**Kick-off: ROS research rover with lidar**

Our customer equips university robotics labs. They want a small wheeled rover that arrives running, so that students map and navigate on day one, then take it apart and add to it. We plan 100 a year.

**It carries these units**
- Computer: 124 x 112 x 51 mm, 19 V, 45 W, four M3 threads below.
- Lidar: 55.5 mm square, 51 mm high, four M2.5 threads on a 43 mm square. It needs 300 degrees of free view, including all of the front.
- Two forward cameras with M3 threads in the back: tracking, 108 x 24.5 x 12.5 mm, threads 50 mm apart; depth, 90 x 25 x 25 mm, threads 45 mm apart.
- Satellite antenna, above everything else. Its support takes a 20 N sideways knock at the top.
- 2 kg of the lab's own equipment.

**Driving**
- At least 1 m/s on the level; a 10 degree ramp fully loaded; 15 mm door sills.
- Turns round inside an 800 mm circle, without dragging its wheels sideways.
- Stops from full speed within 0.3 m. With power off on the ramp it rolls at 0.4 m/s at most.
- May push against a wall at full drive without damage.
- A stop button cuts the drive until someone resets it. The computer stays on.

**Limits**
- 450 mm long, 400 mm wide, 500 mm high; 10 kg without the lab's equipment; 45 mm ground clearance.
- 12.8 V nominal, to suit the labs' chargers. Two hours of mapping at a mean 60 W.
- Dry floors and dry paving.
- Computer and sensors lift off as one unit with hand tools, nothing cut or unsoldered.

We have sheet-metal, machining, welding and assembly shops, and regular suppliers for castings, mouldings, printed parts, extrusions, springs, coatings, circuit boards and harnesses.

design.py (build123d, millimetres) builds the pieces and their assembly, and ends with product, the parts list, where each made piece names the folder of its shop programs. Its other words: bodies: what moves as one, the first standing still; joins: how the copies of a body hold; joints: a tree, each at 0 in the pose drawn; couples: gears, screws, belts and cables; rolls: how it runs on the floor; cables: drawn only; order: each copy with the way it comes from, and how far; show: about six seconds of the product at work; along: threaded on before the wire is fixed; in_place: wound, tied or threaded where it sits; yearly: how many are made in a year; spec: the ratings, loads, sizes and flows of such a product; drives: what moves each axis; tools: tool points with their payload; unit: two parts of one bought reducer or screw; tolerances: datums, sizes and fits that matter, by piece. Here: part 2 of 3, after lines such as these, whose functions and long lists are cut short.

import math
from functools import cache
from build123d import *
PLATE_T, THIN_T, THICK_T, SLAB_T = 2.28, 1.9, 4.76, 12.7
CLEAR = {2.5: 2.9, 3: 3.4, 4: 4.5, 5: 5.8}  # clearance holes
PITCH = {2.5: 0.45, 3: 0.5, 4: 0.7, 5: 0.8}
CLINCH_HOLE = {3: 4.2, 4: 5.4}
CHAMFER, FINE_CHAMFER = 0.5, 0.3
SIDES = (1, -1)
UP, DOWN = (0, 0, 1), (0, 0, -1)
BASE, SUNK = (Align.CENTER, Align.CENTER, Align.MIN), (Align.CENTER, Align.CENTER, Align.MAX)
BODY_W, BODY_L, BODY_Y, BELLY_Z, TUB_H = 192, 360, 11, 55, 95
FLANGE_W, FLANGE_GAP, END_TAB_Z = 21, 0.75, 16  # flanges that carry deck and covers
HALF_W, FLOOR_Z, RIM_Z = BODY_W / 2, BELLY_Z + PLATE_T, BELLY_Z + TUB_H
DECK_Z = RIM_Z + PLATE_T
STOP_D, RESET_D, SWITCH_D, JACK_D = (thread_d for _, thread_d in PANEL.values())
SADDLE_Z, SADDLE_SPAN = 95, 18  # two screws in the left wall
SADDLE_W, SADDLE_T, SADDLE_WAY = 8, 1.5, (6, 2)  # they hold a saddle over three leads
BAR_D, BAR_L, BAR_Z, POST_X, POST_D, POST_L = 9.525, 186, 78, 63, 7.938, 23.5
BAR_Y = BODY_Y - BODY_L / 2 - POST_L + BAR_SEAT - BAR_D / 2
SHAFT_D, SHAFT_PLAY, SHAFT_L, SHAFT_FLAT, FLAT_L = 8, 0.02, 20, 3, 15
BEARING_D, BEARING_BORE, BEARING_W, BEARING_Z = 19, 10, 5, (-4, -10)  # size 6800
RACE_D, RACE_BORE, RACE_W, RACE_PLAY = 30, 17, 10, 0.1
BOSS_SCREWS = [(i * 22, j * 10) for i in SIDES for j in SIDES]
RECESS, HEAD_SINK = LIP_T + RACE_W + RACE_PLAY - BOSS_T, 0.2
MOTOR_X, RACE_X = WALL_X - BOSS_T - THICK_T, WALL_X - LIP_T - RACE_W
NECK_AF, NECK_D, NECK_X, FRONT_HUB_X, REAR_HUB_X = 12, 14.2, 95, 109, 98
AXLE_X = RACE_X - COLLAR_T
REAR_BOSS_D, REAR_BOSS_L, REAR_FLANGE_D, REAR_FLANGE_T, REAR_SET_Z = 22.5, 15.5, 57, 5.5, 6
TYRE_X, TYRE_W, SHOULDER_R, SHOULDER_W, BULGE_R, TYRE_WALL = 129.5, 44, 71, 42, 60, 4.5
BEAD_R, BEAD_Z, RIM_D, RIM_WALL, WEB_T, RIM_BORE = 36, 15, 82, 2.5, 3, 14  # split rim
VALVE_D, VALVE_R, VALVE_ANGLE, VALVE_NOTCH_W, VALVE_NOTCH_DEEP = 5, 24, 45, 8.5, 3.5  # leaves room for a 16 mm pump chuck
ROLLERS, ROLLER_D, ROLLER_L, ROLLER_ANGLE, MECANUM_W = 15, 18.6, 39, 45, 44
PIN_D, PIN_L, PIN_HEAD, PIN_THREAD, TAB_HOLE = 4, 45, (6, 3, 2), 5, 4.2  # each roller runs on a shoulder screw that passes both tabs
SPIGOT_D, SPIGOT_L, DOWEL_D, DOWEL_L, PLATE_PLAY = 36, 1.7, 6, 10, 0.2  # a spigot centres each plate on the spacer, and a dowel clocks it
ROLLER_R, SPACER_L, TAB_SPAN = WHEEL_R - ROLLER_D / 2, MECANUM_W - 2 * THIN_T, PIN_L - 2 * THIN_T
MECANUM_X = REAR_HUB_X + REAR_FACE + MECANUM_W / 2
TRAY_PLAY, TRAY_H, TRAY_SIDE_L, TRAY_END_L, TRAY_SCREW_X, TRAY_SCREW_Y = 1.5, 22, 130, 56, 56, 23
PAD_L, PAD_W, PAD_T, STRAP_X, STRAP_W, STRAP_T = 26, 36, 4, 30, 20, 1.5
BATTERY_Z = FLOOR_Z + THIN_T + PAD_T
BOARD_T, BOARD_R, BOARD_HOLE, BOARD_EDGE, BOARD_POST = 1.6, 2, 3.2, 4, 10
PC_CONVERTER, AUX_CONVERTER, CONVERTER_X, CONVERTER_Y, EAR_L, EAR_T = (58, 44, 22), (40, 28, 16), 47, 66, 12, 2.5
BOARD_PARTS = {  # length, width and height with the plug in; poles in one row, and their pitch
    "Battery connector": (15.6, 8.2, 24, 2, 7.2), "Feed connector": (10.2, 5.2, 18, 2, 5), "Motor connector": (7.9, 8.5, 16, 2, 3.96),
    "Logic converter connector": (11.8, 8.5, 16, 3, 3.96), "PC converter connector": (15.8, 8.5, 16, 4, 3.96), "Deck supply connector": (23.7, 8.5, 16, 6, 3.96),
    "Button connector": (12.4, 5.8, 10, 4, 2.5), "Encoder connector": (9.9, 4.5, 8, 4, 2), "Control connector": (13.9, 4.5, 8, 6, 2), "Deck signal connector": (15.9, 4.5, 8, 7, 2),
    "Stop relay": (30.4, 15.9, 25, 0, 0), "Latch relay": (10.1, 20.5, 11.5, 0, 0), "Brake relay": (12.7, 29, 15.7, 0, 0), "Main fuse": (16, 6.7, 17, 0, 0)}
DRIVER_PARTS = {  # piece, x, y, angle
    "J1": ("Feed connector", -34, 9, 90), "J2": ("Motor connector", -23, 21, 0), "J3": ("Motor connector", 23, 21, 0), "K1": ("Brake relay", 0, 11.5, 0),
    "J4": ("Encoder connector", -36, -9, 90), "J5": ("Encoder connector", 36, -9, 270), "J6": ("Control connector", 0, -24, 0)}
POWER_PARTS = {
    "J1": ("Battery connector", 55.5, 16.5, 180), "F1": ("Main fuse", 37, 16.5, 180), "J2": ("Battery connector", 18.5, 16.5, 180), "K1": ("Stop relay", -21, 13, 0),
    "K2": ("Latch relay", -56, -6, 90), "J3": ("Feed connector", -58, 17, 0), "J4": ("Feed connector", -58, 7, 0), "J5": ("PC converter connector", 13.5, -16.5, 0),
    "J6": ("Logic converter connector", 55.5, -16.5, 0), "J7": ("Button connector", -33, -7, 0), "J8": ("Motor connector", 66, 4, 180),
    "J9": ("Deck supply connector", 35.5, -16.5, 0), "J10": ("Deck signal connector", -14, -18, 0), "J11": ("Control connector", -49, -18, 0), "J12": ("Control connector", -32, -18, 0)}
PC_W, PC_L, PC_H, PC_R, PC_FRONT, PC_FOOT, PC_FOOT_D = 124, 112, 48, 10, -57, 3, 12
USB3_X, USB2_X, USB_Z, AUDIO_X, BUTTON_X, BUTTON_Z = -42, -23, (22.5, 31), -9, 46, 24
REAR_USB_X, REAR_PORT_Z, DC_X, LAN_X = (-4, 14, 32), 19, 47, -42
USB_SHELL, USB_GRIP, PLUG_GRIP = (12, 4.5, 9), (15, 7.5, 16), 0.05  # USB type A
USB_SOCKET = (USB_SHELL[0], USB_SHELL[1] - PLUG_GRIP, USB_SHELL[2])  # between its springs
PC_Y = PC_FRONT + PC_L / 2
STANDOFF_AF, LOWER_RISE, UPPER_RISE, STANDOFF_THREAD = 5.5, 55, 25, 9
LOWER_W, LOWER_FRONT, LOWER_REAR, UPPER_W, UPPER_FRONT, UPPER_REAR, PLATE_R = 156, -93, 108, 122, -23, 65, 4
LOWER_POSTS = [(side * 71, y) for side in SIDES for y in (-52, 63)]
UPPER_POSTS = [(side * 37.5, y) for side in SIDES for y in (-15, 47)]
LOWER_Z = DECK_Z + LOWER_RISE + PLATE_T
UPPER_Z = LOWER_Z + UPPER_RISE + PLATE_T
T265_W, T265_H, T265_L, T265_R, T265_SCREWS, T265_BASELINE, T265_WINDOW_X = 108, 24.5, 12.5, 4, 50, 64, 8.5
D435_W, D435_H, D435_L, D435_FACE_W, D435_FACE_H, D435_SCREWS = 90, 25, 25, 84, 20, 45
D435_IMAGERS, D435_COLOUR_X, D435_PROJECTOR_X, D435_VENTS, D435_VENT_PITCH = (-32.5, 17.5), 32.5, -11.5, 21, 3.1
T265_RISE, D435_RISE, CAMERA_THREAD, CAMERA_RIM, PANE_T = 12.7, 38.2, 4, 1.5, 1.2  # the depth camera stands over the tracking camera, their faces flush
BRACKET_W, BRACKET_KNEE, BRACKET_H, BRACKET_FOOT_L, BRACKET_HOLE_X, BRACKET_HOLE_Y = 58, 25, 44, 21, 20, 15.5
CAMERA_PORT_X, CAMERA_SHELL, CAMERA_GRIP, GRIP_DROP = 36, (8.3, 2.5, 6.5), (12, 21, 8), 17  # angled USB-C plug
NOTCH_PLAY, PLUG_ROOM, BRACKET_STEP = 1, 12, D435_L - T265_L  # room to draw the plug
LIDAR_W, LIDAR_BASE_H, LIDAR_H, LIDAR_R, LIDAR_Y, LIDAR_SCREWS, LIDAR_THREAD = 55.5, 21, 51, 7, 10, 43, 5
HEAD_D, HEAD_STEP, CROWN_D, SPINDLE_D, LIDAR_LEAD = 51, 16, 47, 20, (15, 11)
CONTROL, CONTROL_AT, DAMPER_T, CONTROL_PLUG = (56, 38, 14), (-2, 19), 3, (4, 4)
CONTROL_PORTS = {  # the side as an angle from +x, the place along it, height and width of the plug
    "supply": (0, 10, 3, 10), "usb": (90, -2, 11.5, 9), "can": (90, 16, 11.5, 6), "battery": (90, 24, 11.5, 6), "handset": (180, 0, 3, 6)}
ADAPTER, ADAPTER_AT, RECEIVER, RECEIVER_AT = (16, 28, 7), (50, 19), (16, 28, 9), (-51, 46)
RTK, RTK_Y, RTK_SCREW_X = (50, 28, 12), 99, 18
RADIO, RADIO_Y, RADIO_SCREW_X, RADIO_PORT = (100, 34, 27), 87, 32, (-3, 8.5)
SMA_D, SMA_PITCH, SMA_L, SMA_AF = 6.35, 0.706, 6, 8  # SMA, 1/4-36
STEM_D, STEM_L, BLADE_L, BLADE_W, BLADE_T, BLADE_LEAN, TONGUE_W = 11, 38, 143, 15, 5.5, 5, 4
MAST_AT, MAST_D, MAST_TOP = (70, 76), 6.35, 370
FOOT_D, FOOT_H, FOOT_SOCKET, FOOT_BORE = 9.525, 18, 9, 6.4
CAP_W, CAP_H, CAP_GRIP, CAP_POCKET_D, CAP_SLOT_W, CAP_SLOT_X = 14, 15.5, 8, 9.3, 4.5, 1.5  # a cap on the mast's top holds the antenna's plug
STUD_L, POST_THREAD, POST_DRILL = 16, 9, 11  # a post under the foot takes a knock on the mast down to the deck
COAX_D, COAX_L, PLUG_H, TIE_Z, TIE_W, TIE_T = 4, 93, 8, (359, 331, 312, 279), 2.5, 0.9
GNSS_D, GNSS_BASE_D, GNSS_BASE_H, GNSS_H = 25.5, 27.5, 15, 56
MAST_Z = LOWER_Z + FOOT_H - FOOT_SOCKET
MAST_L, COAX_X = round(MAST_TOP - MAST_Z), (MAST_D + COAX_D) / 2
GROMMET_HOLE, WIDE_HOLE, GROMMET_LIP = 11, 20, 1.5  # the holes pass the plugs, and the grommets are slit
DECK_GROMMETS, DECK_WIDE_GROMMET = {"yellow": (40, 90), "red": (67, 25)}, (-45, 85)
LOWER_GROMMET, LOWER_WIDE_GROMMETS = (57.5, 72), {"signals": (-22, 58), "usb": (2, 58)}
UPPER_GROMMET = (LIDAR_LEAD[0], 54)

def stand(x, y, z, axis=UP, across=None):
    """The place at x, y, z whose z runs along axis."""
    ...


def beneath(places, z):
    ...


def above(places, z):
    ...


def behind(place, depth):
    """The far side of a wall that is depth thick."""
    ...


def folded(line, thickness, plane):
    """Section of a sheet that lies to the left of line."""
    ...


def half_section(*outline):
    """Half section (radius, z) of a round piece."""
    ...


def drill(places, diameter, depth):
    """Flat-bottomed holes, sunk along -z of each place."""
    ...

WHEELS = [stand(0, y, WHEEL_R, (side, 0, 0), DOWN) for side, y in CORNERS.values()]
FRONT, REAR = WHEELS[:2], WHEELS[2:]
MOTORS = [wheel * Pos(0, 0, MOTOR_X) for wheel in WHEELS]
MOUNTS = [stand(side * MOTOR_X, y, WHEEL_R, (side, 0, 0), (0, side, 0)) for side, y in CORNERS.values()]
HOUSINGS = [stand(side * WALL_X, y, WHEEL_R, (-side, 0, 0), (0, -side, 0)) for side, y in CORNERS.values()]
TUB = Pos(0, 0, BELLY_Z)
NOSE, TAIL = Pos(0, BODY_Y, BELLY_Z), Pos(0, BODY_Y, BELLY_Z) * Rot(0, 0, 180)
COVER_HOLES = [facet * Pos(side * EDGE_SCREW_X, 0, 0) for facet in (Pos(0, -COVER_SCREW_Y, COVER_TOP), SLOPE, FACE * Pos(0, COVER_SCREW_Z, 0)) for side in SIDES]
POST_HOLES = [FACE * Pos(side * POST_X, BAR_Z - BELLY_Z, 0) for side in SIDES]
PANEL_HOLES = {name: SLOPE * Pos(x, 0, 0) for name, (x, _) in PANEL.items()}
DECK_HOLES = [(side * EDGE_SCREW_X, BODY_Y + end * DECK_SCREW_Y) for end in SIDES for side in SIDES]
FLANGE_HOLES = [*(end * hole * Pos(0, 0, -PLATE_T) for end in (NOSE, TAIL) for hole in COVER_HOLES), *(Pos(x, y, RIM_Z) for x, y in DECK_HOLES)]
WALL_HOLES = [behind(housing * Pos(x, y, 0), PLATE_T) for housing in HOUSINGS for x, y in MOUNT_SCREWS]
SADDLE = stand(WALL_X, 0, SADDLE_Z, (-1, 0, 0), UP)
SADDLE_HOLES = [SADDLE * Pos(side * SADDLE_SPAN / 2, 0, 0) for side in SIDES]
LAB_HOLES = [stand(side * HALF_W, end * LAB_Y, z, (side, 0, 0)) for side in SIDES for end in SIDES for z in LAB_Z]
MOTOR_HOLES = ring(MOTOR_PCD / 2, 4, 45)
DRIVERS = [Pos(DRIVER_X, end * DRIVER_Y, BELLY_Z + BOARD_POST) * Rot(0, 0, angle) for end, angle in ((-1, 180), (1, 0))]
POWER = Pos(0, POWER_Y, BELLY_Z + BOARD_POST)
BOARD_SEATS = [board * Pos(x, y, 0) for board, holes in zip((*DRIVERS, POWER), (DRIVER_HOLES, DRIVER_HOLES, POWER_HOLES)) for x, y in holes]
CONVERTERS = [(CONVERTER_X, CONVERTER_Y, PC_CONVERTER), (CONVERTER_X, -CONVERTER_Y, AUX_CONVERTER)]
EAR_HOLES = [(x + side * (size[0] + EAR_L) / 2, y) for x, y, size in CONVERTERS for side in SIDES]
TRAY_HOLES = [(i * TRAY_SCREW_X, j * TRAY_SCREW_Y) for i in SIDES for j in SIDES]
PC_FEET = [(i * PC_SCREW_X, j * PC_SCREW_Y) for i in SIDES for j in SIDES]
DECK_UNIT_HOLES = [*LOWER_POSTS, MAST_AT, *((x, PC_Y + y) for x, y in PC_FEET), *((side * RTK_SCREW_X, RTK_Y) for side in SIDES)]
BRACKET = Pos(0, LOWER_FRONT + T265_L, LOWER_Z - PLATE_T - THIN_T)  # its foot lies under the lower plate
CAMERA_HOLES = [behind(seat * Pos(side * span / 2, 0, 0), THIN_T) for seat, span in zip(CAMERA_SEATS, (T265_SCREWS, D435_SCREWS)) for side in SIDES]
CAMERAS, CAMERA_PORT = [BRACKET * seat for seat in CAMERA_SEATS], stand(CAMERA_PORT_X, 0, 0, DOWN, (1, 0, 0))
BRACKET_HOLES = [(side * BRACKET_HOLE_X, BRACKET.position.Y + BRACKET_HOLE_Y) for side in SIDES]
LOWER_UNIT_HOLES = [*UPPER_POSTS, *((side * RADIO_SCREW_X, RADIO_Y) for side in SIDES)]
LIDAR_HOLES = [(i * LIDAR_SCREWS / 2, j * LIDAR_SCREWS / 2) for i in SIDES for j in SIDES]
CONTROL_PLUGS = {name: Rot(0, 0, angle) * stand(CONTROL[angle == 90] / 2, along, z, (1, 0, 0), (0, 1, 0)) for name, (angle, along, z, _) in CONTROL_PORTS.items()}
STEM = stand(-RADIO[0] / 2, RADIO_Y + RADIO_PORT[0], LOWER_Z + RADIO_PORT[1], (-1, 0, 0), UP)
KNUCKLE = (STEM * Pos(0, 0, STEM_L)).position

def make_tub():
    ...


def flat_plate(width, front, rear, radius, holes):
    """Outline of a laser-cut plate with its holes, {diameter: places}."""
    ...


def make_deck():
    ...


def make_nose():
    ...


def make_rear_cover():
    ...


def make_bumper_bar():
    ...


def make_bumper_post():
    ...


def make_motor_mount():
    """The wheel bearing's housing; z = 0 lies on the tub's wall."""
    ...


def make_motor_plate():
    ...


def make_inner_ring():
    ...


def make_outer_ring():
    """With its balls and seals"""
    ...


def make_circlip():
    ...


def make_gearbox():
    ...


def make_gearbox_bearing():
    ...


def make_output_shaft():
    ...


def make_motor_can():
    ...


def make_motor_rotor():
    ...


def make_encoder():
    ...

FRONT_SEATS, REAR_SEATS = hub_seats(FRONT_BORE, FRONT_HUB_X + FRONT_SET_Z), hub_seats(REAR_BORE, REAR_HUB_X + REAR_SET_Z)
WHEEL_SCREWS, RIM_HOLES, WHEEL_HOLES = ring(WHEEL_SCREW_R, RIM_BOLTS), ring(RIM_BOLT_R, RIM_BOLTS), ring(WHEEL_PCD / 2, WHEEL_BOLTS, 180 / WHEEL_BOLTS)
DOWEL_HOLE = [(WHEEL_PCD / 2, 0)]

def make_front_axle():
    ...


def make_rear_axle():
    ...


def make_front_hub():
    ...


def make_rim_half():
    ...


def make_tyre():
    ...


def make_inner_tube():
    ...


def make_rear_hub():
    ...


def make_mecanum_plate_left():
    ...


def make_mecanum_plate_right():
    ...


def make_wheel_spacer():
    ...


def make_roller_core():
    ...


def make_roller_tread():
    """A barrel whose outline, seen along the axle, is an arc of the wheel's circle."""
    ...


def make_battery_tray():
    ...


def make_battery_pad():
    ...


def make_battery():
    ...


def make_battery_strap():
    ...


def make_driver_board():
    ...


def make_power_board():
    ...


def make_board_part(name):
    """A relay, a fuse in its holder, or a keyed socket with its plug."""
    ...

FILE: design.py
def make_cable_saddle():
    wide, high = SADDLE_WAY
    with BuildPart() as saddle:
        extrude(flat_plate(SADDLE_SPAN + SADDLE_W, -SADDLE_W / 2, SADDLE_W / 2, 3, {CLEAR[3]: [(side * SADDLE_SPAN / 2, 0) for side in SIDES]}), SADDLE_T)
        Box(wide + 2 * SADDLE_T, SADDLE_W, high + SADDLE_T, align=BASE)
        Box(wide, SADDLE_W, high, align=BASE, mode=Mode.SUBTRACT)
    return saddle.part


def make_converter(size):
    length, width, height = size
    with BuildPart() as converter:
        Box(length, width, height, align=BASE)
        with GridLocations(6, 0, length // 6 - 1, 1):  # cooling ribs
            with Locations((0, 0, height - 4)):
                Box(3, width, 4, align=BASE, mode=Mode.SUBTRACT)
        ears = [(side * (length + EAR_L) / 2, 0) for side in SIDES]
        extrude(flat_plate(length + 2 * EAR_L, -EAR_L / 2 - 2, EAR_L / 2 + 2, 3, {CLEAR[4]: ears}), EAR_T)
    return converter.part


SWITCH_BODY, SWITCH_NECK, STOP_L, STOP_THREAD, RESET_L, RESET_THREAD, JACK_L = (29, 16, 22), 11, 30, 14, 19, 12, 13


def make_main_switch():
    with BuildPart() as switch:
        Box(*SWITCH_BODY, align=SUNK)
        Cylinder(SWITCH_D / 2, SWITCH_NECK, align=BASE)
        with Locations(Pos(0, 0, SWITCH_NECK - 2) * Rot(0, 10, 0)):
            Cone(1.8, 2.8, 17, align=BASE)
    return switch.part


def make_stop_button():
    with BuildPart() as button:
        body = [(0, -STOP_L), (STOP_D / 2 - 1, -STOP_L), (STOP_D / 2 - 1, -STOP_THREAD), (STOP_D / 2, -STOP_THREAD), (STOP_D / 2, 0)]
        mushroom = [(10, 0), (10, 5), (6, 5), (6, 10), (15, 10), (15, 15), (10, 18), (0, 19)]
        revolve(half_section(*body, *mushroom), Axis.Z)
    return button.part


def make_reset_button():
    with BuildPart() as button:
        body = [(0, -RESET_L), (RESET_D / 2 - 1, -RESET_L), (RESET_D / 2 - 1, -RESET_THREAD), (RESET_D / 2, -RESET_THREAD), (RESET_D / 2, 0)]
        revolve(half_section(*body, (7, 0), (7, 1), (5, 2), (4.5, 2), (4.5, 3), (0, 3)), Axis.Z)
    return button.part


def make_charge_socket():
    with BuildPart() as jack:  # takes a 5.5 x 2.1 barrel plug
        revolve(half_section((0, -JACK_L), (3.25, -JACK_L), (3.25, -8), (JACK_D / 2, -8), (JACK_D / 2, 0), (5, 0), (5, 2), (2.8, 2), (2.8, -7), (1, -7), (1, 1), (0, 1)), Axis.Z)
    return jack.part


# Sensor stack

PC_FACE = stand(0, -PC_L / 2, 0, (0, -1, 0), (1, 0, 0))
PC_BACK = stand(0, PC_L / 2, 0, (0, 1, 0), (1, 0, 0)) * Pos(0, -REAR_PORT_Z, 0)
USB_PORTS = [*(PC_FACE * Pos(USB2_X, z, 0) for z in reversed(USB_Z)), *(PC_BACK * Pos(x, 0, 0) for x in REAR_USB_X)]
USB3_PORT, USB3_CAGE = PC_FACE * Pos(USB3_X, sum(USB_Z) / 2, 0), (14.5, 16.5, 10)
LIGHT_BAR, LIGHT_BAR_AT = (45, 1.6, 2), PC_FACE * Pos(0, PC_FOOT + 2.2, 0)


def make_mini_pc():
    with BuildPart() as pc:
        with BuildSketch(Plane.XY.offset(PC_FOOT)):
            RectangleRounded(PC_W, PC_L, PC_R)
        extrude(amount=PC_H)
        chamfer(pc.faces().filter_by(Plane.XY).edges(), 1)
        with Locations(*PC_FEET):
            Cylinder(PC_FOOT_D / 2, PC_FOOT, align=BASE)
        drill([stand(x, y, 0, DOWN) for x, y in PC_FEET], 3, STANDOFF_THREAD)
        for places, size in ((USB_PORTS, USB_SOCKET), ([USB3_PORT], USB3_CAGE), ([LIGHT_BAR_AT], LIGHT_BAR)):
            with Locations(*places):
                Box(*size, align=SUNK, mode=Mode.SUBTRACT)
        drill([PC_FACE * Pos(AUDIO_X, BUTTON_Z, 0)], 3.6, 10)
        drill([PC_FACE * Pos(BUTTON_X, BUTTON_Z, 0)], 10, 1)
        with Locations(PC_FACE * Pos(BUTTON_X, BUTTON_Z, 0)):
            Cylinder(4.2, 1, align=SUNK)
        with Locations(PC_BACK * Pos(DC_X, 0, 0)):
            Cylinder(4.5, USB_GRIP[2], align=BASE)
        with Locations(PC_BACK * Pos(LAN_X, -USB_GRIP[0], 0)):
            Box(12, 9, USB_GRIP[2], align=BASE)
        with Locations(*(stand(side * PC_W / 2, 0, PC_FOOT + PC_H / 2, (side, 0, 0), (0, 1, 0)) for side in SIDES)):  # air inlet and outlet
            with GridLocations(6, 0, 12, 1):
                Box(2.5, 26, 2, align=SUNK, mode=Mode.SUBTRACT)
    return pc.part


def make_usb3_sockets():
    with BuildPart() as cage:
        Box(*USB3_CAGE, align=SUNK)
        with GridLocations(0, USB_Z[1] - USB_Z[0], 1, 2):
            Box(USB_SHELL[0] + 0.6, USB_SHELL[1] + 1, USB_SHELL[2], align=SUNK, mode=Mode.SUBTRACT)
    return cage.part


def make_usb3_tongue():
    with BuildPart() as tongue:
        with Locations((0, 0.6, -USB_SHELL[2])):
            Box(USB_SHELL[0] - 1, 2.4, USB_SHELL[2] - 0.3, align=BASE)
    return tongue.part


def make_light_bar():
    with BuildPart() as bar:
        Box(*LIGHT_BAR, align=SUNK)
    return bar.part


def make_usb_plug():
    with BuildPart() as plug:
        Box(*USB_GRIP, align=BASE)
        fillet(plug.edges().filter_by(Axis.Z), 2)
        Box(*USB_SHELL, align=SUNK)
    return plug.part


def make_lower_plate():
    holes = {CLEAR[3]: LOWER_POSTS + LOWER_UNIT_HOLES, CLINCH_HOLE[3]: BRACKET_HOLES, CLEAR[4]: [MAST_AT], GROMMET_HOLE: [LOWER_GROMMET], WIDE_HOLE: LOWER_WIDE_GROMMETS.values()}
    depth = T265_L + CAMERA_GRIP[2] + NOTCH_PLAY
    with BuildPart() as plate:
        extrude(flat_plate(LOWER_W, LOWER_FRONT, LOWER_REAR, PLATE_R, holes), PLATE_T)
        with BuildSketch():  # notch for the tracking camera and its plug
            with Locations((0, LOWER_FRONT)):
                RectangleRounded(T265_W + 2 * NOTCH_PLAY, 2 * depth, 2)
            with Locations((BRACKET_W / 2, LOWER_FRONT)):
                RectangleRounded(T265_W / 2 + NOTCH_PLAY - BRACKET_W / 2, depth + PLUG_ROOM, 2, align=Align.MIN)
        extrude(amount=PLATE_T, mode=Mode.SUBTRACT)
    return plate.part


def make_upper_plate():
    holes = {CLEAR[3]: UPPER_POSTS, CLEAR[2.5]: [(x, LIDAR_Y + y) for x, y in LIDAR_HOLES], GROMMET_HOLE: [UPPER_GROMMET]}
    with BuildPart() as plate:
        extrude(flat_plate(UPPER_W, UPPER_FRONT, UPPER_REAR, PLATE_R, holes), PLATE_T)
    return plate.part


def make_camera_bracket():
    """A stepped upright that takes two M3 screws of each camera."""
    line = [(BRACKET_STEP, BRACKET_H), (BRACKET_STEP, BRACKET_KNEE), (0, BRACKET_KNEE), (0, 0), (BRACKET_FOOT_L, 0)]
    with BuildPart() as bracket:
        extrude(folded(line, THIN_T, Plane.YZ), BRACKET_W / 2, both=True)
        fillet(bracket.edges().filter_by(Axis.Y).group_by(Axis.Z)[-1], 3)
        drill(CAMERA_HOLES, CLEAR[3], THIN_T)
        drill([(side * BRACKET_HOLE_X, BRACKET_HOLE_Y, THIN_T) for side in SIDES], CLEAR[3], THIN_T)
    return bracket.part


def make_camera_plug():
    with BuildPart() as plug:
        with Locations((0, GRIP_DROP - CAMERA_GRIP[1] / 2, 0)):
            Box(*CAMERA_GRIP, align=BASE)
        fillet(plug.edges().filter_by(Axis.Y), 2)
        Box(*CAMERA_SHELL, align=SUNK)
    return plug.part


def camera_back(screws):
    """Two threads, and the USB socket between its springs."""
    drill([stand(side * screws / 2, 0, 0, DOWN) for side in SIDES], 3, CAMERA_THREAD)
    with Locations(CAMERA_PORT):
        Box(CAMERA_SHELL[0], CAMERA_SHELL[1] - PLUG_GRIP, CAMERA_SHELL[2], align=SUNK, mode=Mode.SUBTRACT)


T265_WINDOW = (T265_BASELINE + 16, T265_H - 6.5)
T265_LENSES = [T265_WINDOW_X + side * T265_BASELINE / 2 for side in SIDES]
LENS_D, LENS_L = 7, 3


def make_tracking_camera():
    with BuildPart() as camera:
        with BuildSketch():
            RectangleRounded(T265_W, T265_H, T265_R)
        extrude(amount=T265_L)
        chamfer(camera.faces().filter_by(Plane.XY).edges(), CHAMFER)
        with BuildSketch(Plane.XY.offset(T265_L)):
            RectangleRounded(T265_W - 2 * CAMERA_RIM, T265_H - 2 * CAMERA_RIM, T265_R - CAMERA_RIM)
        extrude(amount=-PANE_T, mode=Mode.SUBTRACT)
        with Locations((10 - T265_W / 2, T265_H / 2, T265_L / 2)):
            Box(11, 2, 7, mode=Mode.SUBTRACT)
        drill([(x, 0, T265_L) for x in T265_LENSES], LENS_D, LENS_L)
        camera_back(T265_SCREWS)
    return camera.part


def make_tracking_face():
    with BuildPart() as face:
        with BuildSketch(Plane.XY.offset(T265_L)):
            RectangleRounded(T265_W - 2 * CAMERA_RIM, T265_H - 2 * CAMERA_RIM, T265_R - CAMERA_RIM)
            with Locations((T265_WINDOW_X, 0)):
                SlotOverall(*T265_WINDOW, mode=Mode.SUBTRACT)
        extrude(amount=-PANE_T)
    return face.part


def make_tracking_window():
    with BuildPart() as window:
        with BuildSketch(Plane.XY.offset(T265_L)):
            with Locations((T265_WINDOW_X, 0)):
                SlotOverall(*T265_WINDOW)
        extrude(amount=-PANE_T)
        drill([(x, 0, T265_L) for x in T265_LENSES], 14.5, 0.4)
        drill([(x, 0, T265_L) for x in T265_LENSES], LENS_D, PANE_T)
    return window.part


def make_lens():
    with BuildPart() as lens:
        revolve(half_section((0, -LENS_L), (LENS_D / 2, -LENS_L), (LENS_D / 2, -0.2), (2.4, -0.2), (1.6, -1.2), (0, -0.7)), Axis.Z)
    return lens.part


D435_LENSES = [*D435_IMAGERS, D435_PROJECTOR_X, D435_COLOUR_X]
D435_WAIST, D435_WINDOW = 9, (D435_FACE_W - 2 * CAMERA_RIM, D435_FACE_H - 2 * CAMERA_RIM)


def make_depth_camera():
    with BuildPart() as camera:
        with BuildSketch():
            SlotOverall(D435_W, D435_H)
        extrude(amount=D435_WAIST)
        fillet(camera.faces().sort_by(Axis.Z)[0].edges(), 2)
        for z, size in ((D435_WAIST, (D435_W, D435_H)), ((D435_WAIST + D435_L) / 2, (D435_W - 2, D435_H - 1.6)), (D435_L, (D435_FACE_W, D435_FACE_H))):
            with BuildSketch(Plane.XY.offset(z)):
                SlotOverall(*size)
        loft()
        with BuildSketch(Plane.XY.offset(D435_L)):
            SlotOverall(*D435_WINDOW)
        extrude(amount=-PANE_T, mode=Mode.SUBTRACT)
        with Locations(*((0, side * D435_H / 2, 5.5) for side in SIDES)):
            with GridLocations(D435_VENT_PITCH, 0, D435_VENTS, 1):
                Box(1.5, 6, 4.5, mode=Mode.SUBTRACT)
        drill([(x, 0, D435_L) for x in D435_LENSES], LENS_D, LENS_L)
        camera_back(D435_SCREWS)
    return camera.part


def make_depth_window():
    with BuildPart() as window:
        with BuildSketch(Plane.XY.offset(D435_L)):
            SlotOverall(*D435_WINDOW)
        extrude(amount=-PANE_T)
        with BuildSketch(Plane.XY.offset(D435_L)):
            with Locations((D435_PROJECTOR_X, 0)):
                SlotOverall(19, 14)
            with Locations(*((x, 0) for x in (*D435_IMAGERS, D435_COLOUR_X))):
                Circle(4.8)
        extrude(amount=-0.5, mode=Mode.SUBTRACT)
        drill([(x, 0, D435_L) for x in D435_LENSES], LENS_D, PANE_T)
    return window.part


SPINDLE_L, HEAD_GAP = 10, 0.5


def make_lidar_base():
    with BuildPart() as base:
        with BuildSketch():
            RectangleRounded(LIDAR_W, LIDAR_W, LIDAR_R)
        extrude(amount=LIDAR_BASE_H)
        fillet(base.faces().sort_by(Axis.Z)[-1].edges(), 1.5)
        with BuildSketch(Plane.XZ.offset(LIDAR_W / 2)):  # badge recess
            with Locations((0, LIDAR_BASE_H / 2)):
                SlotOverall(28, 8)
        extrude(amount=-0.4, mode=Mode.SUBTRACT)
        drill([(0, 0, LIDAR_BASE_H)], SPINDLE_D, SPINDLE_L)
        drill([stand(x, y, 0, DOWN) for x, y in LIDAR_HOLES], 2.5, LIDAR_THREAD)
    return base.part


def make_lidar_head():
    low, ledge, spindle = LIDAR_BASE_H + HEAD_GAP, LIDAR_BASE_H + HEAD_STEP, SPINDLE_D / 2 - 0.03
    with BuildPart() as head:
        revolve(half_section((0, LIDAR_BASE_H - SPINDLE_L), (spindle, LIDAR_BASE_H - SPINDLE_L), (spindle, low), (HEAD_D / 2, low), (HEAD_D / 2, ledge - 1),
                             (CROWN_D / 2 + 0.3, ledge + 1), (CROWN_D / 2, LIDAR_H), (0, LIDAR_H)), Axis.Z)
        fillet(head.edges().sort_by(Axis.Z)[-1], 5)
        revolve(half_section((10, LIDAR_H), (11, LIDAR_H - 0.6), (12, LIDAR_H)), Axis.Z, mode=Mode.SUBTRACT)
        with PolarLocations(CROWN_D / 2 - 2.5, 24):  # ribbed crown
            with Locations(Pos(0, 0, LIDAR_H - 0.6) * Rot(0, 30, 0)):
                Box(5, 1.4, 1.4, mode=Mode.SUBTRACT)
        with Locations((0, -HEAD_D / 2, (low + ledge) / 2)):  # flat over the laser and its receiver
            Box(HEAD_D, 2.4, HEAD_STEP + 2, mode=Mode.SUBTRACT)
    return head.part


def make_module(size, screw_x=0):
    """The case of a small bought unit, with two M3 holes below if it is screwed down."""
    with BuildPart() as case:
        with BuildSketch():
            RectangleRounded(size[0], size[1], 2)
        extrude(amount=size[2])
        chamfer(case.faces().sort_by(Axis.Z)[-1].edges(), CHAMFER)
        if screw_x:
            drill([stand(side * screw_x, 0, 0, DOWN) for side in SIDES], 3, STANDOFF_THREAD)
    return case.part


def make_control_unit():
    """With its keyed plugs in their sockets."""
    with BuildPart() as unit:
        add(make_module(CONTROL))
        for name, place in CONTROL_PLUGS.items():
            with BuildSketch(Plane(place)) as plug:
                Rectangle(CONTROL_PORTS[name][-1], CONTROL_PLUG[0])
                chamfer(plug.vertices().group_by(Axis.Y)[0], 1)
            extrude(amount=CONTROL_PLUG[1], both=True)
    return unit.part


def make_control_damper():
    with BuildPart() as pad:
        extrude(flat_plate(CONTROL[0], -CONTROL[1] / 2, CONTROL[1] / 2, 2, {}), DAMPER_T)
    return pad.part


def make_data_radio():
    with BuildPart() as radio:
        add(make_module(RADIO, RADIO_SCREW_X))
        drill([(side * RADIO_SCREW_X, y, RADIO[2]) for side in SIDES for y in (1, -11)], 2, 2)
        with Locations(stand(-RADIO[0] / 2, *RADIO_PORT, (-1, 0, 0))):
            Cylinder(SMA_D / 2, SMA_L, align=BASE)
    return radio.part


def make_antenna_stem():
    neck = STEM_L - STEM_D / 2 - 1
    with BuildPart() as stem:
        Cylinder(STEM_D / 2, neck, align=BASE)
        with PolarLocations(STEM_D / 2, 8):  # finger grip
            Box(1, 1.2, neck - 6, align=BASE, mode=Mode.SUBTRACT)
        drill([stand(0, 0, 0, DOWN)], SMA_D, SMA_L + 1)
        with BuildSketch(Plane.XZ):
            SlotCenterPoint((0, STEM_L - 5), (0, STEM_L), STEM_D - 3)
        extrude(amount=TONGUE_W / 2, both=True)
        with Locations((0, 0, STEM_L)):
            Cylinder(1.5, STEM_D, rotation=(90, 0, 0))
    return stem.part


def make_antenna_blade():
    root, throat = 14, 24
    with BuildPart() as blade:
        with BuildSketch(Plane.XZ):
            Circle(STEM_D / 2 - 1)
            Rectangle(STEM_D - 2, root, align=(Align.CENTER, Align.MIN))
        extrude(amount=STEM_D / 2, both=True)
        for z, thick, wide in ((root, STEM_D - 2, STEM_D), (throat, BLADE_T + 1, BLADE_W), (BLADE_L - 6, BLADE_T, BLADE_W - 2), (BLADE_L, BLADE_T - 2, BLADE_W - 8)):
            with BuildSketch(Plane.XY.offset(z)):
                RectangleRounded(thick, wide, thick / 3)
        loft(ruled=True)
        Box(STEM_D, TONGUE_W + 0.1, STEM_D, mode=Mode.SUBTRACT)
        Cylinder(1.53, STEM_D, rotation=(90, 0, 0), mode=Mode.SUBTRACT)
    return blade.part


def make_mast():
    with BuildPart() as mast:
        Cylinder(MAST_D / 2, MAST_L, align=BASE)
    return mast.part


def make_mast_foot():
    with BuildPart() as foot:
        Cylinder(FOOT_D / 2, FOOT_H, align=BASE)
        chamfer(foot.edges().filter_by(GeomType.CIRCLE), CHAMFER)
        drill([(0, 0, FOOT_H)], FOOT_BORE, FOOT_SOCKET)
        chamfer(foot.faces().sort_by(Axis.Z)[-1].inner_wires()[0].edges(), FINE_CHAMFER)
        drill([(0, 0, FOOT_H)], 4, FOOT_H)
    return foot.part


def make_mast_cap():
    """Takes the mast from below and the antenna's plug from above; the lead comes in through the slot."""
    with BuildPart() as cap:
        with BuildSketch():
            with Locations((COAX_X / 2, 0)):
                SlotOverall(COAX_X + CAP_W, CAP_W)
        extrude(amount=CAP_H)
        chamfer(cap.faces().filter_by(Plane.XY).edges(), CHAMFER)
        drill([stand(0, 0, 0, DOWN)], FOOT_BORE, CAP_GRIP)
        drill([(COAX_X, 0, CAP_H)], FOOT_BORE, CAP_H - CAP_GRIP)
        drill([(COAX_X, 0, CAP_H)], CAP_POCKET_D, CAP_H - CAP_GRIP - 2)
        with Locations((CAP_SLOT_X, 0, 0)):
            Box(CAP_W, CAP_SLOT_W, CAP_H, align=(Align.MIN, Align.CENTER, Align.MIN), mode=Mode.SUBTRACT)
    return cap.part


def make_mast_post():
    with BuildPart() as post:
        Cylinder(FOOT_D / 2, LOWER_RISE, align=BASE)
        chamfer(post.edges().filter_by(GeomType.CIRCLE), CHAMFER)
        for end, size in ((stand(0, 0, LOWER_RISE), 4), (stand(0, 0, 0, DOWN), 3)):
            drill([end], size, POST_THREAD)
            drill([end], size - PITCH[size], POST_DRILL)
    return post.part


def make_antenna_lead():
    """The sleeved, stiff end of the coaxial lead."""
    with BuildPart() as lead:
        Cylinder(COAX_D / 2, COAX_L, align=SUNK)
    return lead.part


def make_antenna_plug():
    with BuildPart() as plug:
        Cylinder(COAX_D / 2 + 1, 2, align=BASE)
        with BuildSketch(Plane.XY.offset(2)):
            RegularPolygon(SMA_AF / 2, 6, major_radius=False)
        extrude(amount=PLUG_H - 2)
        with Locations((0, 0, PLUG_H)):
            Cylinder(SMA_D / 2, SMA_L, align=BASE)
    return plug.part


def make_gnss_antenna():
    with BuildPart() as antenna:
        revolve(half_section((0, 0), (GNSS_BASE_D / 2 - 1, 0), (GNSS_BASE_D / 2, 1), (GNSS_BASE_D / 2, GNSS_BASE_H - 1),
                             (GNSS_D / 2 + 0.3, GNSS_BASE_H), (GNSS_D / 2, GNSS_H), (0, GNSS_H)), Axis.Z)
        fillet(antenna.edges().sort_by(Axis.Z)[-1], 1)
        drill([(0, 0, GNSS_H)], 9, 0.4)
        with Locations((3, -GNSS_BASE_D / 2, GNSS_BASE_H / 2 + 2)):  # spanner flat
            Box(7, 2, GNSS_BASE_H - 4, mode=Mode.SUBTRACT)
        drill([stand(0, 0, 0, DOWN)], SMA_D, SMA_L + 1)
    return antenna.part


def make_cable_tie():
    lean = math.asin((MAST_D - COAX_D) / 2 / COAX_X)
    with BuildPart() as tie:
        for grow, mode in ((TIE_T, Mode.ADD), (0, Mode.SUBTRACT)):
            big, small = MAST_D / 2 + grow, COAX_D / 2 + grow
            a, b = (big * math.sin(lean), big * math.cos(lean)), (COAX_X + small * math.sin(lean), small * math.cos(lean))
            with BuildSketch():
                with BuildLine():
                    ThreePointArc(a, (-big, 0), (a[0], -a[1]))
                    ThreePointArc(b, (COAX_X + small, 0), (b[0], -b[1]))
                    Line(a, b)
                    Line((a[0], -a[1]), (b[0], -b[1]))
                make_face()
            extrude(amount=TIE_W / 2, both=True, mode=mode)
        with Locations((0, MAST_D / 2 + 2, 0)):
            Box(4, 3.2, TIE_W + 1.5)
    return tie.part


# Standard parts

HEADS = {  # diameter and height of the head, key size
    "cap": {2.5: (4.5, 2.5, 2), 3: (5.5, 3, 2.5), 4: (7, 4, 3), 5: (8.5, 5, 4)}, "button": {3: (5.7, 1.65, 2), 4: (7.6, 2.2, 2.5), 5: (9.5, 2.75, 3)}, "pan": {4: (8, 3.1, 4.4)}}
LOCK_NUTS = {3: (5.5, 2.4, 4), 4: (7, 3.2, 5)}  # across flats, height of the hexagon and in all
PLAIN_NUTS = {5: (8, 4.7), JACK_D: (13, 4), SWITCH_D: (18, 6), STOP_D: (24, 8)}
CLINCH_NUTS, CLINCH_SHANK, SUNK_D, SET_L, HUB_SCREW_L = {3: (6.3, 1.5), 4: (7.9, 2)}, 0.9, 6.72, 6, 8


def shank(d, length):
    return [(0, -length), (0.385 * d, -length), (d / 2, 0.12 * d - length)]


def key_socket(size, z, depth):
    with BuildSketch(Plane.XY.offset(z - depth)) as socket:
        RegularPolygon(size / 2, 6, major_radius=False)
    return socket.sketch


@cache
def make_screw(kind, d, length):
    head_d, head_h, key = HEADS[kind][d]
    skirt, crown = {"cap": (0.9, 0.9), "button": (0.15, 0.55), "pan": (0.45, 0.6)}[kind]
    with BuildPart() as screw:
        with BuildSketch(Plane.XZ):
            with BuildLine():
                rim, top = (head_d / 2, skirt * head_h), (crown * head_d / 2, head_h)
                Polyline(top, (0, head_h), *shank(d, length), (d / 2, 0), (head_d / 2, 0), rim)
                RadiusArc(top, rim, head_d / 2)
            make_face()
        revolve(axis=Axis.Z)
        if kind == "pan":
            with Locations(Pos(0, 0, head_h), Pos(0, 0, head_h) * Rot(0, 0, 90)):
                Box(key, 1, 0.6 * head_h, align=SUNK, mode=Mode.SUBTRACT)
        else:
            extrude(key_socket(key, head_h, 0.55 * head_h), head_h, mode=Mode.SUBTRACT)
    return screw.part


def make_sunk_screw():
    with BuildPart() as screw:
        revolve(half_section(*shank(3, 10), (1.5, 1.5 - SUNK_D / 2), (SUNK_D / 2, 0), (0, 0)), Axis.Z)
        extrude(key_socket(2, 0, 1.3), 2, mode=Mode.SUBTRACT)
    return screw.part


def make_shoulder_screw():
    head_d, head_h, key = PIN_HEAD
    r = (PIN_D - SHAFT_PLAY) / 2
    with BuildPart() as screw:
        revolve(half_section(*shank(3, PIN_L + PIN_THREAD), (1.5, -PIN_L), (r - 0.1, -PIN_L), (r, 0.1 - PIN_L), (r, 0), (head_d / 2, 0),
                             (head_d / 2, head_h - FINE_CHAMFER), (head_d / 2 - FINE_CHAMFER, head_h), (0, head_h)), Axis.Z)
        extrude(key_socket(key, head_h, 0.55 * head_h), head_h, mode=Mode.SUBTRACT)
    return screw.part


def make_dowel():
    with BuildPart() as dowel:
        Cylinder(DOWEL_D / 2, DOWEL_L, align=BASE)
        chamfer(dowel.edges().filter_by(GeomType.CIRCLE), DOWEL_D / 10)
    return dowel.part


def make_set_screw(length):
    with BuildPart() as screw:
        revolve(half_section(*shank(4, length), (2, 0), (0, 0)), Axis.Z)
        extrude(key_socket(2, 0, 2), 2, mode=Mode.SUBTRACT)
    return screw.part


@cache
def make_nut(d):
    flats, hexagon, *collar = LOCK_NUTS.get(d) or PLAIN_NUTS[d]
    with BuildPart() as nut:
        extrude(key_socket(flats, 0, 0), hexagon)
        for height in collar:
            Cylinder(0.47 * flats, height, align=BASE)
            fillet(nut.faces().sort_by(Axis.Z)[-1].edges(), 0.5)
        Cylinder(d / 2, 2 * hexagon, align=BASE, mode=Mode.SUBTRACT)
    return nut.part


@cache
def make_clinch_nut(d):
    body, height = CLINCH_NUTS[d]
    with BuildPart() as nut:
        Cylinder(body / 2, height, align=BASE)
        Cylinder(CLINCH_HOLE[d] / 2, CLINCH_SHANK, align=SUNK)
        drill([(0, 0, height)], d, height + CLINCH_SHANK)
    return nut.part


def make_board_standoff():
    with BuildPart() as standoff:
        Cylinder(CLINCH_HOLE[3] / 2, BOARD_POST, align=BASE)
        drill([(0, 0, BOARD_POST)], 3, BOARD_POST)
    return standoff.part


def make_standoff(length):
    with BuildPart() as standoff:
        extrude(key_socket(STANDOFF_AF, 0, 0), length)
        drill([stand(0, 0, length), stand(0, 0, 0, DOWN)], 3, STANDOFF_THREAD)
    return standoff.part


def make_grommet(hole):
    lip = [(hole / 2 - GROMMET_LIP, -GROMMET_LIP), (hole / 2 + GROMMET_LIP - CHAMFER, -GROMMET_LIP), (hole / 2 + GROMMET_LIP, 0), (hole / 2, 0)]
    with BuildPart() as grommet:
        revolve(half_section(*lip, *((r, PLATE_T - z) for r, z in reversed(lip))), Axis.Z)
    return grommet.part


# Where the copies stand

HANDS = (1, -1)  # the top rollers point forward and inward
ROLLER_AT = [wheel * Pos(0, 0, MECANUM_X) * Rot(0, 0, 360 * k / ROLLERS) * Pos(ROLLER_R, 0, 0) * Rot(hand * ROLLER_ANGLE, 0, 0)
             for wheel, hand in zip(REAR, HANDS) for k in range(ROLLERS)]
FLIP = Rot(180, 0, 0)
PC = Pos(0, PC_Y, DECK_Z)
CONTROL_UNIT = Pos(*CONTROL_AT, LOWER_Z + DAMPER_T)
COAX = Pos(MAST_AT[0] + COAX_X, MAST_AT[1], MAST_Z + MAST_L)
ON_BOARDS = [(board * Pos(x, y, BOARD_T) * Rot(0, 0, angle), piece, name)
             for board, parts, name in ((DRIVERS[0], DRIVER_PARTS, "Driver board-1"), (DRIVERS[1], DRIVER_PARTS, "Driver board-2"), (POWER, POWER_PARTS, "Power board-1"))
             for piece, x, y, angle in parts.values()]
AT = {
    "Flange nut": [behind(hole, PLATE_T) for hole in FLANGE_HOLES],
    "Equipment nut": [behind(hole, PLATE_T) for hole in LAB_HOLES],
    "Cover screw": [end * hole for end in (NOSE, TAIL) for hole in COVER_HOLES] + above(DECK_HOLES, DECK_Z),
    "Bumper post": [NOSE * hole for hole in POST_HOLES],
    "Bumper screw": [behind(NOSE * hole, PLATE_T) for hole in POST_HOLES],

    "Motor screw, thread lock": [mount * Pos(x, y, THICK_T - RECESS - HEAD_SINK) for mount in MOUNTS for x, y in MOTOR_HOLES],
    "Motor plate screw, thread lock": [mount * Pos(x, y, 0) * FLIP for mount in MOUNTS for x, y in BOSS_SCREWS],
    "Mount screw, thread lock": WALL_HOLES,
    "Set screw, thread lock": [wheel * seat * Pos(0, 0, SET_L) for wheels, seats in ((FRONT, FRONT_SEATS), (REAR, REAR_SEATS[1:])) for wheel in wheels for seat in seats],
    "Hub screw, thread lock": [wheel * REAR_SEATS[0] * Pos(0, 0, HUB_SCREW_L) for wheel in REAR],
    "Rim half": [wheel * Pos(0, 0, TYRE_X) * half for wheel in FRONT for half in (FLIP * Rot(0, 0, -2 * VALVE_ANGLE), Location())],
    "Rim bolt": [wheel * Pos(x, y, TYRE_X + WEB_T) for wheel in FRONT for x, y in RIM_HOLES],
    "Rim nut": [wheel * Pos(x, y, TYRE_X - WEB_T) * FLIP for wheel in FRONT for x, y in RIM_HOLES],
    "Wheel screw": [wheel * Pos(x, y, TYRE_X + WEB_T) for wheel in FRONT for x, y in WHEEL_SCREWS],
    "Plate dowel": [wheel * Pos(*DOWEL_HOLE[0], MECANUM_X) * end * Pos(0, 0, SPACER_L / 2 + SPIGOT_L - DOWEL_L) for wheel in REAR for end in (FLIP, Location())],
    "Wheel bolt": [wheel * Pos(x, y, MECANUM_X + MECANUM_W / 2) for wheel in REAR for x, y in WHEEL_HOLES],
    "Wheel nut, thread lock": [wheel * Pos(x, y, REAR_HUB_X + REAR_BOSS_L) * FLIP for wheel in REAR for x, y in WHEEL_HOLES],
    "Roller bolt": [roller * Pos(0, 0, PIN_L / 2) for roller in ROLLER_AT],
    "Roller nut": [roller * FLIP * Pos(0, 0, PIN_L / 2) for roller in ROLLER_AT],
    "Saddle screw": [behind(hole, PLATE_T) for hole in SADDLE_HOLES],
    "Saddle nut": [hole * Pos(0, 0, SADDLE_T) for hole in SADDLE_HOLES],
    "Board standoff": [seat * Pos(0, 0, -BOARD_POST) for seat in BOARD_SEATS],
    "Board screw": [seat * Pos(0, 0, BOARD_T) for seat in BOARD_SEATS],
    "Tray nut": above(TRAY_HOLES, FLOOR_Z + THIN_T),
    "Tray screw": beneath(TRAY_HOLES, BELLY_Z),
    "Converter screw": beneath(EAR_HOLES, BELLY_Z),
    "Converter nut": above(EAR_HOLES, FLOOR_Z + EAR_T),
    "Under screw, thread lock": beneath(DECK_UNIT_HOLES, RIM_Z) + beneath(LOWER_UNIT_HOLES, LOWER_Z - PLATE_T),
    "Stack screw": above(LOWER_POSTS, LOWER_Z) + above(UPPER_POSTS, UPPER_Z),
    "Bracket nut": above(BRACKET_HOLES, LOWER_Z),
    "Bracket screw": beneath(BRACKET_HOLES, BRACKET.position.Z),
    "Camera screw": [BRACKET * hole for hole in CAMERA_HOLES],
    "Camera plug": [camera * CAMERA_PORT for camera in CAMERAS],
    "Lidar screw": beneath([(x, LIDAR_Y + y) for x, y in LIDAR_HOLES], UPPER_Z - PLATE_T),
    "Mast stud, thread lock": above([MAST_AT], LOWER_Z + (STUD_L - PLATE_T) / 2),
    "Grommet": above(DECK_GROMMETS.values(), RIM_Z) + above([LOWER_GROMMET], LOWER_Z - PLATE_T) + above([UPPER_GROMMET], UPPER_Z - PLATE_T),
    "Wide grommet": above([DECK_WIDE_GROMMET], RIM_Z) + above(LOWER_WIDE_GROMMETS.values(), LOWER_Z - PLATE_T),
    "USB plug": [PC * port for port in USB_PORTS[:1] + USB_PORTS[2:]],
    **{name: [TAIL * PANEL_HOLES[name]] for name in ("Stop button", "Reset button", "Charge socket")},
    **{f"{name} nut": [behind(TAIL * PANEL_HOLES[name], PLATE_T)] for name in ("Stop button", "Reset button", "Charge socket")},
    "Main switch": [TAIL * PANEL_HOLES["Main switch"] * Pos(0, 0, -PLATE_T)], "Main switch nut": [TAIL * PANEL_HOLES["Main switch"]],
    **{name: [place for place, piece, _ in ON_BOARDS if piece == name] for name in BOARD_PARTS},
}


def each(name, piece):
    return [place * piece for place in AT[name]]


def at_all(places, piece, shift=Location()):
    return [place * shift * piece for place in places]


if __name__ == "__main__":
    plates = [Pos(0, 0, MECANUM_X) * side * Pos(0, 0, -MECANUM_W / 2) for side in (Location(), FLIP)]
    bearing, tongue, lens, set_screw = make_gearbox_bearing(), make_usb3_tongue(), make_lens(), make_set_screw(SET_L)
    assembly = Compound(children=[
        TUB * make_tub(),  # Tub-1
        Pos(0, 0, RIM_Z) * make_deck(),  # Deck-1
        NOSE * make_nose(),  # Nose-1
        TAIL * make_rear_cover(),  # Rear cover-1
        *each("Flange nut", make_clinch_nut(4)),  # Flange nut
        *each("Equipment nut", make_clinch_nut(4)),  # Equipment nut
        *each("Cover screw", make_screw("pan", 4, 8)),  # Cover screw
        stand(0, BAR_Y, BAR_Z, (0, 1, 0), (1, 0, 0)) * make_bumper_bar(),  # Bumper bar-1
        *each("Bumper post", make_bumper_post()),  # Bumper post
        *each("Bumper screw", make_screw("cap", 3, 30)),  # Bumper screw
        *at_all(HOUSINGS, make_motor_mount()),  # Motor mount
        *at_all(MOUNTS, make_motor_plate()),  # Motor plate
        *each("Motor plate screw, thread lock", make_screw("cap", 3, 10)),  # Motor plate screw, thread lock
        *at_all(WHEELS, make_outer_ring(), Pos(0, 0, RACE_X)),  # Wheel bearing outer ring
        *at_all(WHEELS, make_inner_ring(), Pos(0, 0, RACE_X)),  # Wheel bearing inner ring
        *at_all(WHEELS, make_circlip(), Pos(0, 0, RACE_X + RACE_W)),  # Circlip
        *at_all(FRONT, make_front_axle(), Pos(0, 0, AXLE_X)),  # Front axle
        *at_all(REAR, make_rear_axle(), Pos(0, 0, AXLE_X)),  # Rear axle
        *each("Mount screw, thread lock", make_screw("button", 4, 8)),  # Mount screw, thread lock
        *each("Motor screw, thread lock", make_sunk_screw()),  # Motor screw, thread lock
        *at_all(MOTORS, make_gearbox()),  # Gearbox
        *[motor * Pos(0, 0, z) * bearing for motor in MOTORS for z in BEARING_Z],  # Gearbox bearing
        *at_all(MOTORS, make_output_shaft()),  # Output shaft
        *at_all(MOTORS, make_motor_can()),  # Motor stator
        *at_all(MOTORS, make_motor_rotor()),  # Motor rotor
        *at_all(MOTORS, make_encoder()),  # Motor encoder
        *at_all(FRONT, make_front_hub(), Pos(0, 0, FRONT_HUB_X)),  # Front hub
        *each("Set screw, thread lock", set_screw),  # Set screw, thread lock
        *each("Rim half", make_rim_half()),  # Rim half
        *at_all(FRONT, make_tyre(), Pos(0, 0, TYRE_X)),  # Tyre
        *at_all(FRONT, make_inner_tube(), Pos(0, 0, TYRE_X)),  # Inner tube
        *each("Rim bolt", make_screw("cap", 4, 12)),  # Rim bolt
        *each("Rim nut", make_nut(4)),  # Rim nut
        *each("Wheel screw", make_screw("cap", 4, 12)),  # Wheel screw
        *at_all(REAR, make_rear_hub(), Pos(0, 0, REAR_HUB_X)),  # Rear hub
        *each("Hub screw, thread lock", make_screw("cap", 4, HUB_SCREW_L)),  # Hub screw, thread lock
        *at_all([REAR[0] * plate for plate in plates], make_mecanum_plate_left()),  # Mecanum plate left
        *at_all([REAR[1] * plate for plate in plates], make_mecanum_plate_right()),  # Mecanum plate right
        *at_all(REAR, make_wheel_spacer(), Pos(0, 0, MECANUM_X)),  # Wheel spacer
        *each("Plate dowel", make_dowel()),  # Plate dowel
        *each("Wheel bolt", make_screw("button", 5, 55)),  # Wheel bolt
        *each("Wheel nut, thread lock", make_nut(5)),  # Wheel nut, thread lock
        *at_all(ROLLER_AT, make_roller_tread()),  # Roller tread
        *at_all(ROLLER_AT, make_roller_core()),  # Roller core
        *each("Roller bolt", make_shoulder_screw()),  # Roller bolt
        *each("Roller nut", make_nut(3)),  # Roller nut
        Pos(0, 0, FLOOR_Z) * make_battery_tray(),  # Battery tray-1
        *each("Tray nut", make_clinch_nut(4)),  # Tray nut
        *each("Tray screw", make_screw("button", 4, 6)),  # Tray screw
        *at_all([Pos(k * TRAY_SCREW_X, 0, BATTERY_Z - PAD_T) for k in (-1, 0, 1)], make_battery_pad()),  # Battery pad
        Pos(0, 0, BATTERY_Z) * make_battery(),  # Battery-1
        *at_all([Pos(side * STRAP_X, 0, BATTERY_Z) for side in SIDES], make_battery_strap()),  # Battery strap
        *each("Board standoff", make_board_standoff()),  # Board standoff
        *at_all(DRIVERS, make_driver_board()),  # Driver board
        POWER * make_power_board(),  # Power board-1
        *each("Board screw", make_screw("button", 3, 6)),  # Board screw
        *each("Battery connector", make_board_part("Battery connector")),  # Battery connector
        *each("Feed connector", make_board_part("Feed connector")),  # Feed connector
        *each("Motor connector", make_board_part("Motor connector")),  # Motor connector
        *each("Logic converter connector", make_board_part("Logic converter connector")),  # Logic converter connector
        *each("PC converter connector", make_board_part("PC converter connector")),  # PC converter connector
        *each("Deck supply connector", make_board_part("Deck supply connector")),  # Deck supply connector
        *each("Button connector", make_board_part("Button connector")),  # Button connector
        *each("Encoder connector", make_board_part("Encoder connector")),  # Encoder connector
        *each("Control connector", make_board_part("Control connector")),  # Control connector
        *each("Deck signal connector", make_board_part("Deck signal connector")),  # Deck signal connector
        *each("Stop relay", make_board_part("Stop relay")),  # Stop relay
        *each("Latch relay", make_board_part("Latch relay")),  # Latch relay
        *each("Brake relay", make_board_part("Brake relay")),  # Brake relay
        *each("Main fuse", make_board_part("Main fuse")),  # Main fuse
        Pos(*CONVERTERS[0][:2], FLOOR_Z) * make_converter(PC_CONVERTER),  # PC converter-1
        Pos(*CONVERTERS[1][:2], FLOOR_Z) * make_converter(AUX_CONVERTER),  # Logic converter-1
        *each("Converter screw", make_screw("button", 4, 12)),  # Converter screw
        *each("Converter nut", make_nut(4)),  # Converter nut
        SADDLE * make_cable_saddle(),  # Cable saddle-1
        *each("Saddle screw", make_screw("button", 3, 10)),  # Saddle screw
        *each("Saddle nut", make_nut(3)),  # Saddle nut
        *each("Reset button", make_reset_button()),  # Reset button
        *each("Reset button nut", make_nut(RESET_D)),  # Reset button nut
        *each("Stop button", make_stop_button()),  # Stop button
        *each("Stop button nut", make_nut(STOP_D)),  # Stop button nut
        *each("Main switch", make_main_switch()),  # Main switch
        *each("Main switch nut", make_nut(SWITCH_D)),  # Main switch nut
        *each("Charge socket", make_charge_socket()),  # Charge socket
        *each("Charge socket nut", make_nut(JACK_D)),  # Charge socket nut
        PC * make_mini_pc(),  # Mini PC-1
        PC * USB3_PORT * make_usb3_sockets(),  # PC socket cage-1
        *[PC * PC_FACE * Pos(USB3_X, z, 0) * tongue for z in USB_Z],  # PC socket tongue
        PC * LIGHT_BAR_AT * make_light_bar(),  # PC light bar-1
        *each("USB plug", make_usb_plug()),  # USB plug
        Pos(0, RTK_Y, DECK_Z) * make_module(RTK, RTK_SCREW_X),  # RTK receiver-1
        *each("Grommet", make_grommet(GROMMET_HOLE)),  # Grommet
        *each("Wide grommet", make_grommet(WIDE_HOLE)),  # Wide grommet
        *each("Under screw, thread lock", make_screw("button", 3, 8)),  # Under screw, thread lock
        *each("Stack screw", make_screw("cap", 3, 8)),  # Stack screw
        *at_all(above(LOWER_POSTS, DECK_Z), make_standoff(LOWER_RISE)),  # Lower standoff
        Pos(0, 0, LOWER_Z - PLATE_T) * make_lower_plate(),  # Lower plate-1
        *at_all(above(UPPER_POSTS, LOWER_Z), make_standoff(UPPER_RISE)),  # Upper standoff
        Pos(0, 0, UPPER_Z - PLATE_T) * make_upper_plate(),  # Upper plate-1
        BRACKET * make_camera_bracket(),  # Camera bracket-1
        *each("Bracket nut", make_clinch_nut(3)),  # Bracket nut
        *each("Bracket screw", make_screw("button", 3, 6)),  # Bracket screw
        *each("Camera screw", make_screw("button", 3, 5)),  # Camera screw
        *each("Camera plug", make_camera_plug()),  # Camera plug
        CAMERAS[0] * make_tracking_camera(),  # Tracking camera-1
        CAMERAS[0] * make_tracking_face(),  # Tracking camera face-1
        CAMERAS[0] * make_tracking_window(),  # Tracking camera window-1
        *[CAMERAS[0] * Pos(x, 0, T265_L) * lens for x in T265_LENSES],  # Tracking camera lens
        CAMERAS[1] * make_depth_camera(),  # Depth camera-1
        CAMERAS[1] * make_depth_window(),  # Depth camera window-1
        *[CAMERAS[1] * Pos(x, 0, D435_L) * lens for x in D435_LENSES],  # Depth camera lens
        Pos(0, LIDAR_Y, UPPER_Z) * make_lidar_base(),  # Lidar base-1
        Pos(0, LIDAR_Y, UPPER_Z) * make_lidar_head(),  # Lidar head-1
        *each("Lidar screw", make_screw("cap", 2.5, 6)),  # Lidar screw
        stand(*ADAPTER_AT, UPPER_Z - PLATE_T, DOWN, (1, 0, 0)) * make_module(ADAPTER),  # Serial adapter-1
        Pos(*CONTROL_AT, LOWER_Z) * make_control_damper(),  # Control damper-1
        CONTROL_UNIT * make_control_unit(),  # Control unit-1
        Pos(*RECEIVER_AT, LOWER_Z) * make_module(RECEIVER),  # Handset receiver-1
        Pos(0, RADIO_Y, LOWER_Z) * make_data_radio(),  # Data radio-1
        STEM * make_antenna_stem(),  # Antenna stem-1
        Pos(KNUCKLE) * Rot(0, BLADE_LEAN, 0) * make_antenna_blade(),  # Antenna blade-1
        Pos(*MAST_AT, LOWER_Z) * make_mast_foot(),  # Mast foot-1
        Pos(*MAST_AT, DECK_Z) * make_mast_post(),  # Mast post-1
        *each("Mast stud, thread lock", make_set_screw(STUD_L)),  # Mast stud, thread lock
        Pos(*MAST_AT, MAST_Z) * make_mast(),  # Mast-1
        Pos(*MAST_AT, MAST_Z + MAST_L - CAP_GRIP) * make_mast_cap(),  # Mast cap-1
        COAX * make_antenna_lead(),  # Antenna lead-1
        COAX * make_antenna_plug(),  # Antenna plug-1
        COAX * Pos(0, 0, PLUG_H) * make_gnss_antenna(),  # RTK antenna-1
        *at_all([Pos(*MAST_AT, z) for z in TIE_Z], make_cable_tie()),  # Cable tie
    ])


# Pieces, joints, cables and order of assembly

def made(folder, material, finish, **more):
    return {"folder": folder, "material": material, "finish": finish, **more}


def bought(name, finish, grams, *threads, **more):
    return {"bought": name, "finish": finish, "grams": grams, **({"threads": list(threads)} if threads else {}), **more}


def thread(d, place, depth, pitch=None, male=False):
    """A thread that runs along -z of place."""
    return {"male": male, "d": d, "pitch": pitch or PITCH[d], "from": tuple(place.position), "to": tuple((place * Pos(0, 0, -depth)).position)}


def from_below(d, places, depth):
    return [thread(d, place, depth) for place in beneath(places, 0)]


def copies(name, count, group=0):
    """The names of the copies in one of several equal groups."""
    return [f"{name}-{group * count + k + 1}" for k in range(count)]


def way(place, local=UP):
    return tuple(round(v, 6) for v in (place * Pos(local)).position - place.position)


def put(names, direction=UP, travel=60):
    return {"put": [names] if isinstance(names, str) else names, "from": direction, "travel": travel}


def fit(name, first=0, count=None, travel=20, local=UP):
    """Steps that bring copies in along their own axes, those that come the same way together."""
    ways = {}
    for k, place in list(enumerate(AT[name]))[first:][:count]:
        ways.setdefault(way(place, local), []).append(f"{name}-{k + 1}")
    return [put(names, direction, travel) for direction, names in ways.items()]


def reach_in(name, lift):
    """Steps for copies under the tub's flanges: down the open middle, sideways, and home along their own axes."""
    return [{"put": [f"{name}-{k}"], "path": [tuple(lift * v for v in way(place)), (-math.copysign(FLANGE_W, place.position.X), 0, 0), (0, 0, TUB_H)]}
            for k, place in enumerate(AT[name], 1)]


def group(name, first, *steps):
    return {"group": name, "steps": [{"put": [first] if isinstance(first, str) else first}, *steps]}


def gearmotor(k):
    return [f"{name}-{k + 1}" for name in ("Gearbox", "Output shaft", "Motor stator", "Motor rotor", "Motor encoder")] + copies("Gearbox bearing", 2, k)


def axle_of(k):
    return f"{('Front', 'Rear')[k // 2]} axle-{k % 2 + 1}"
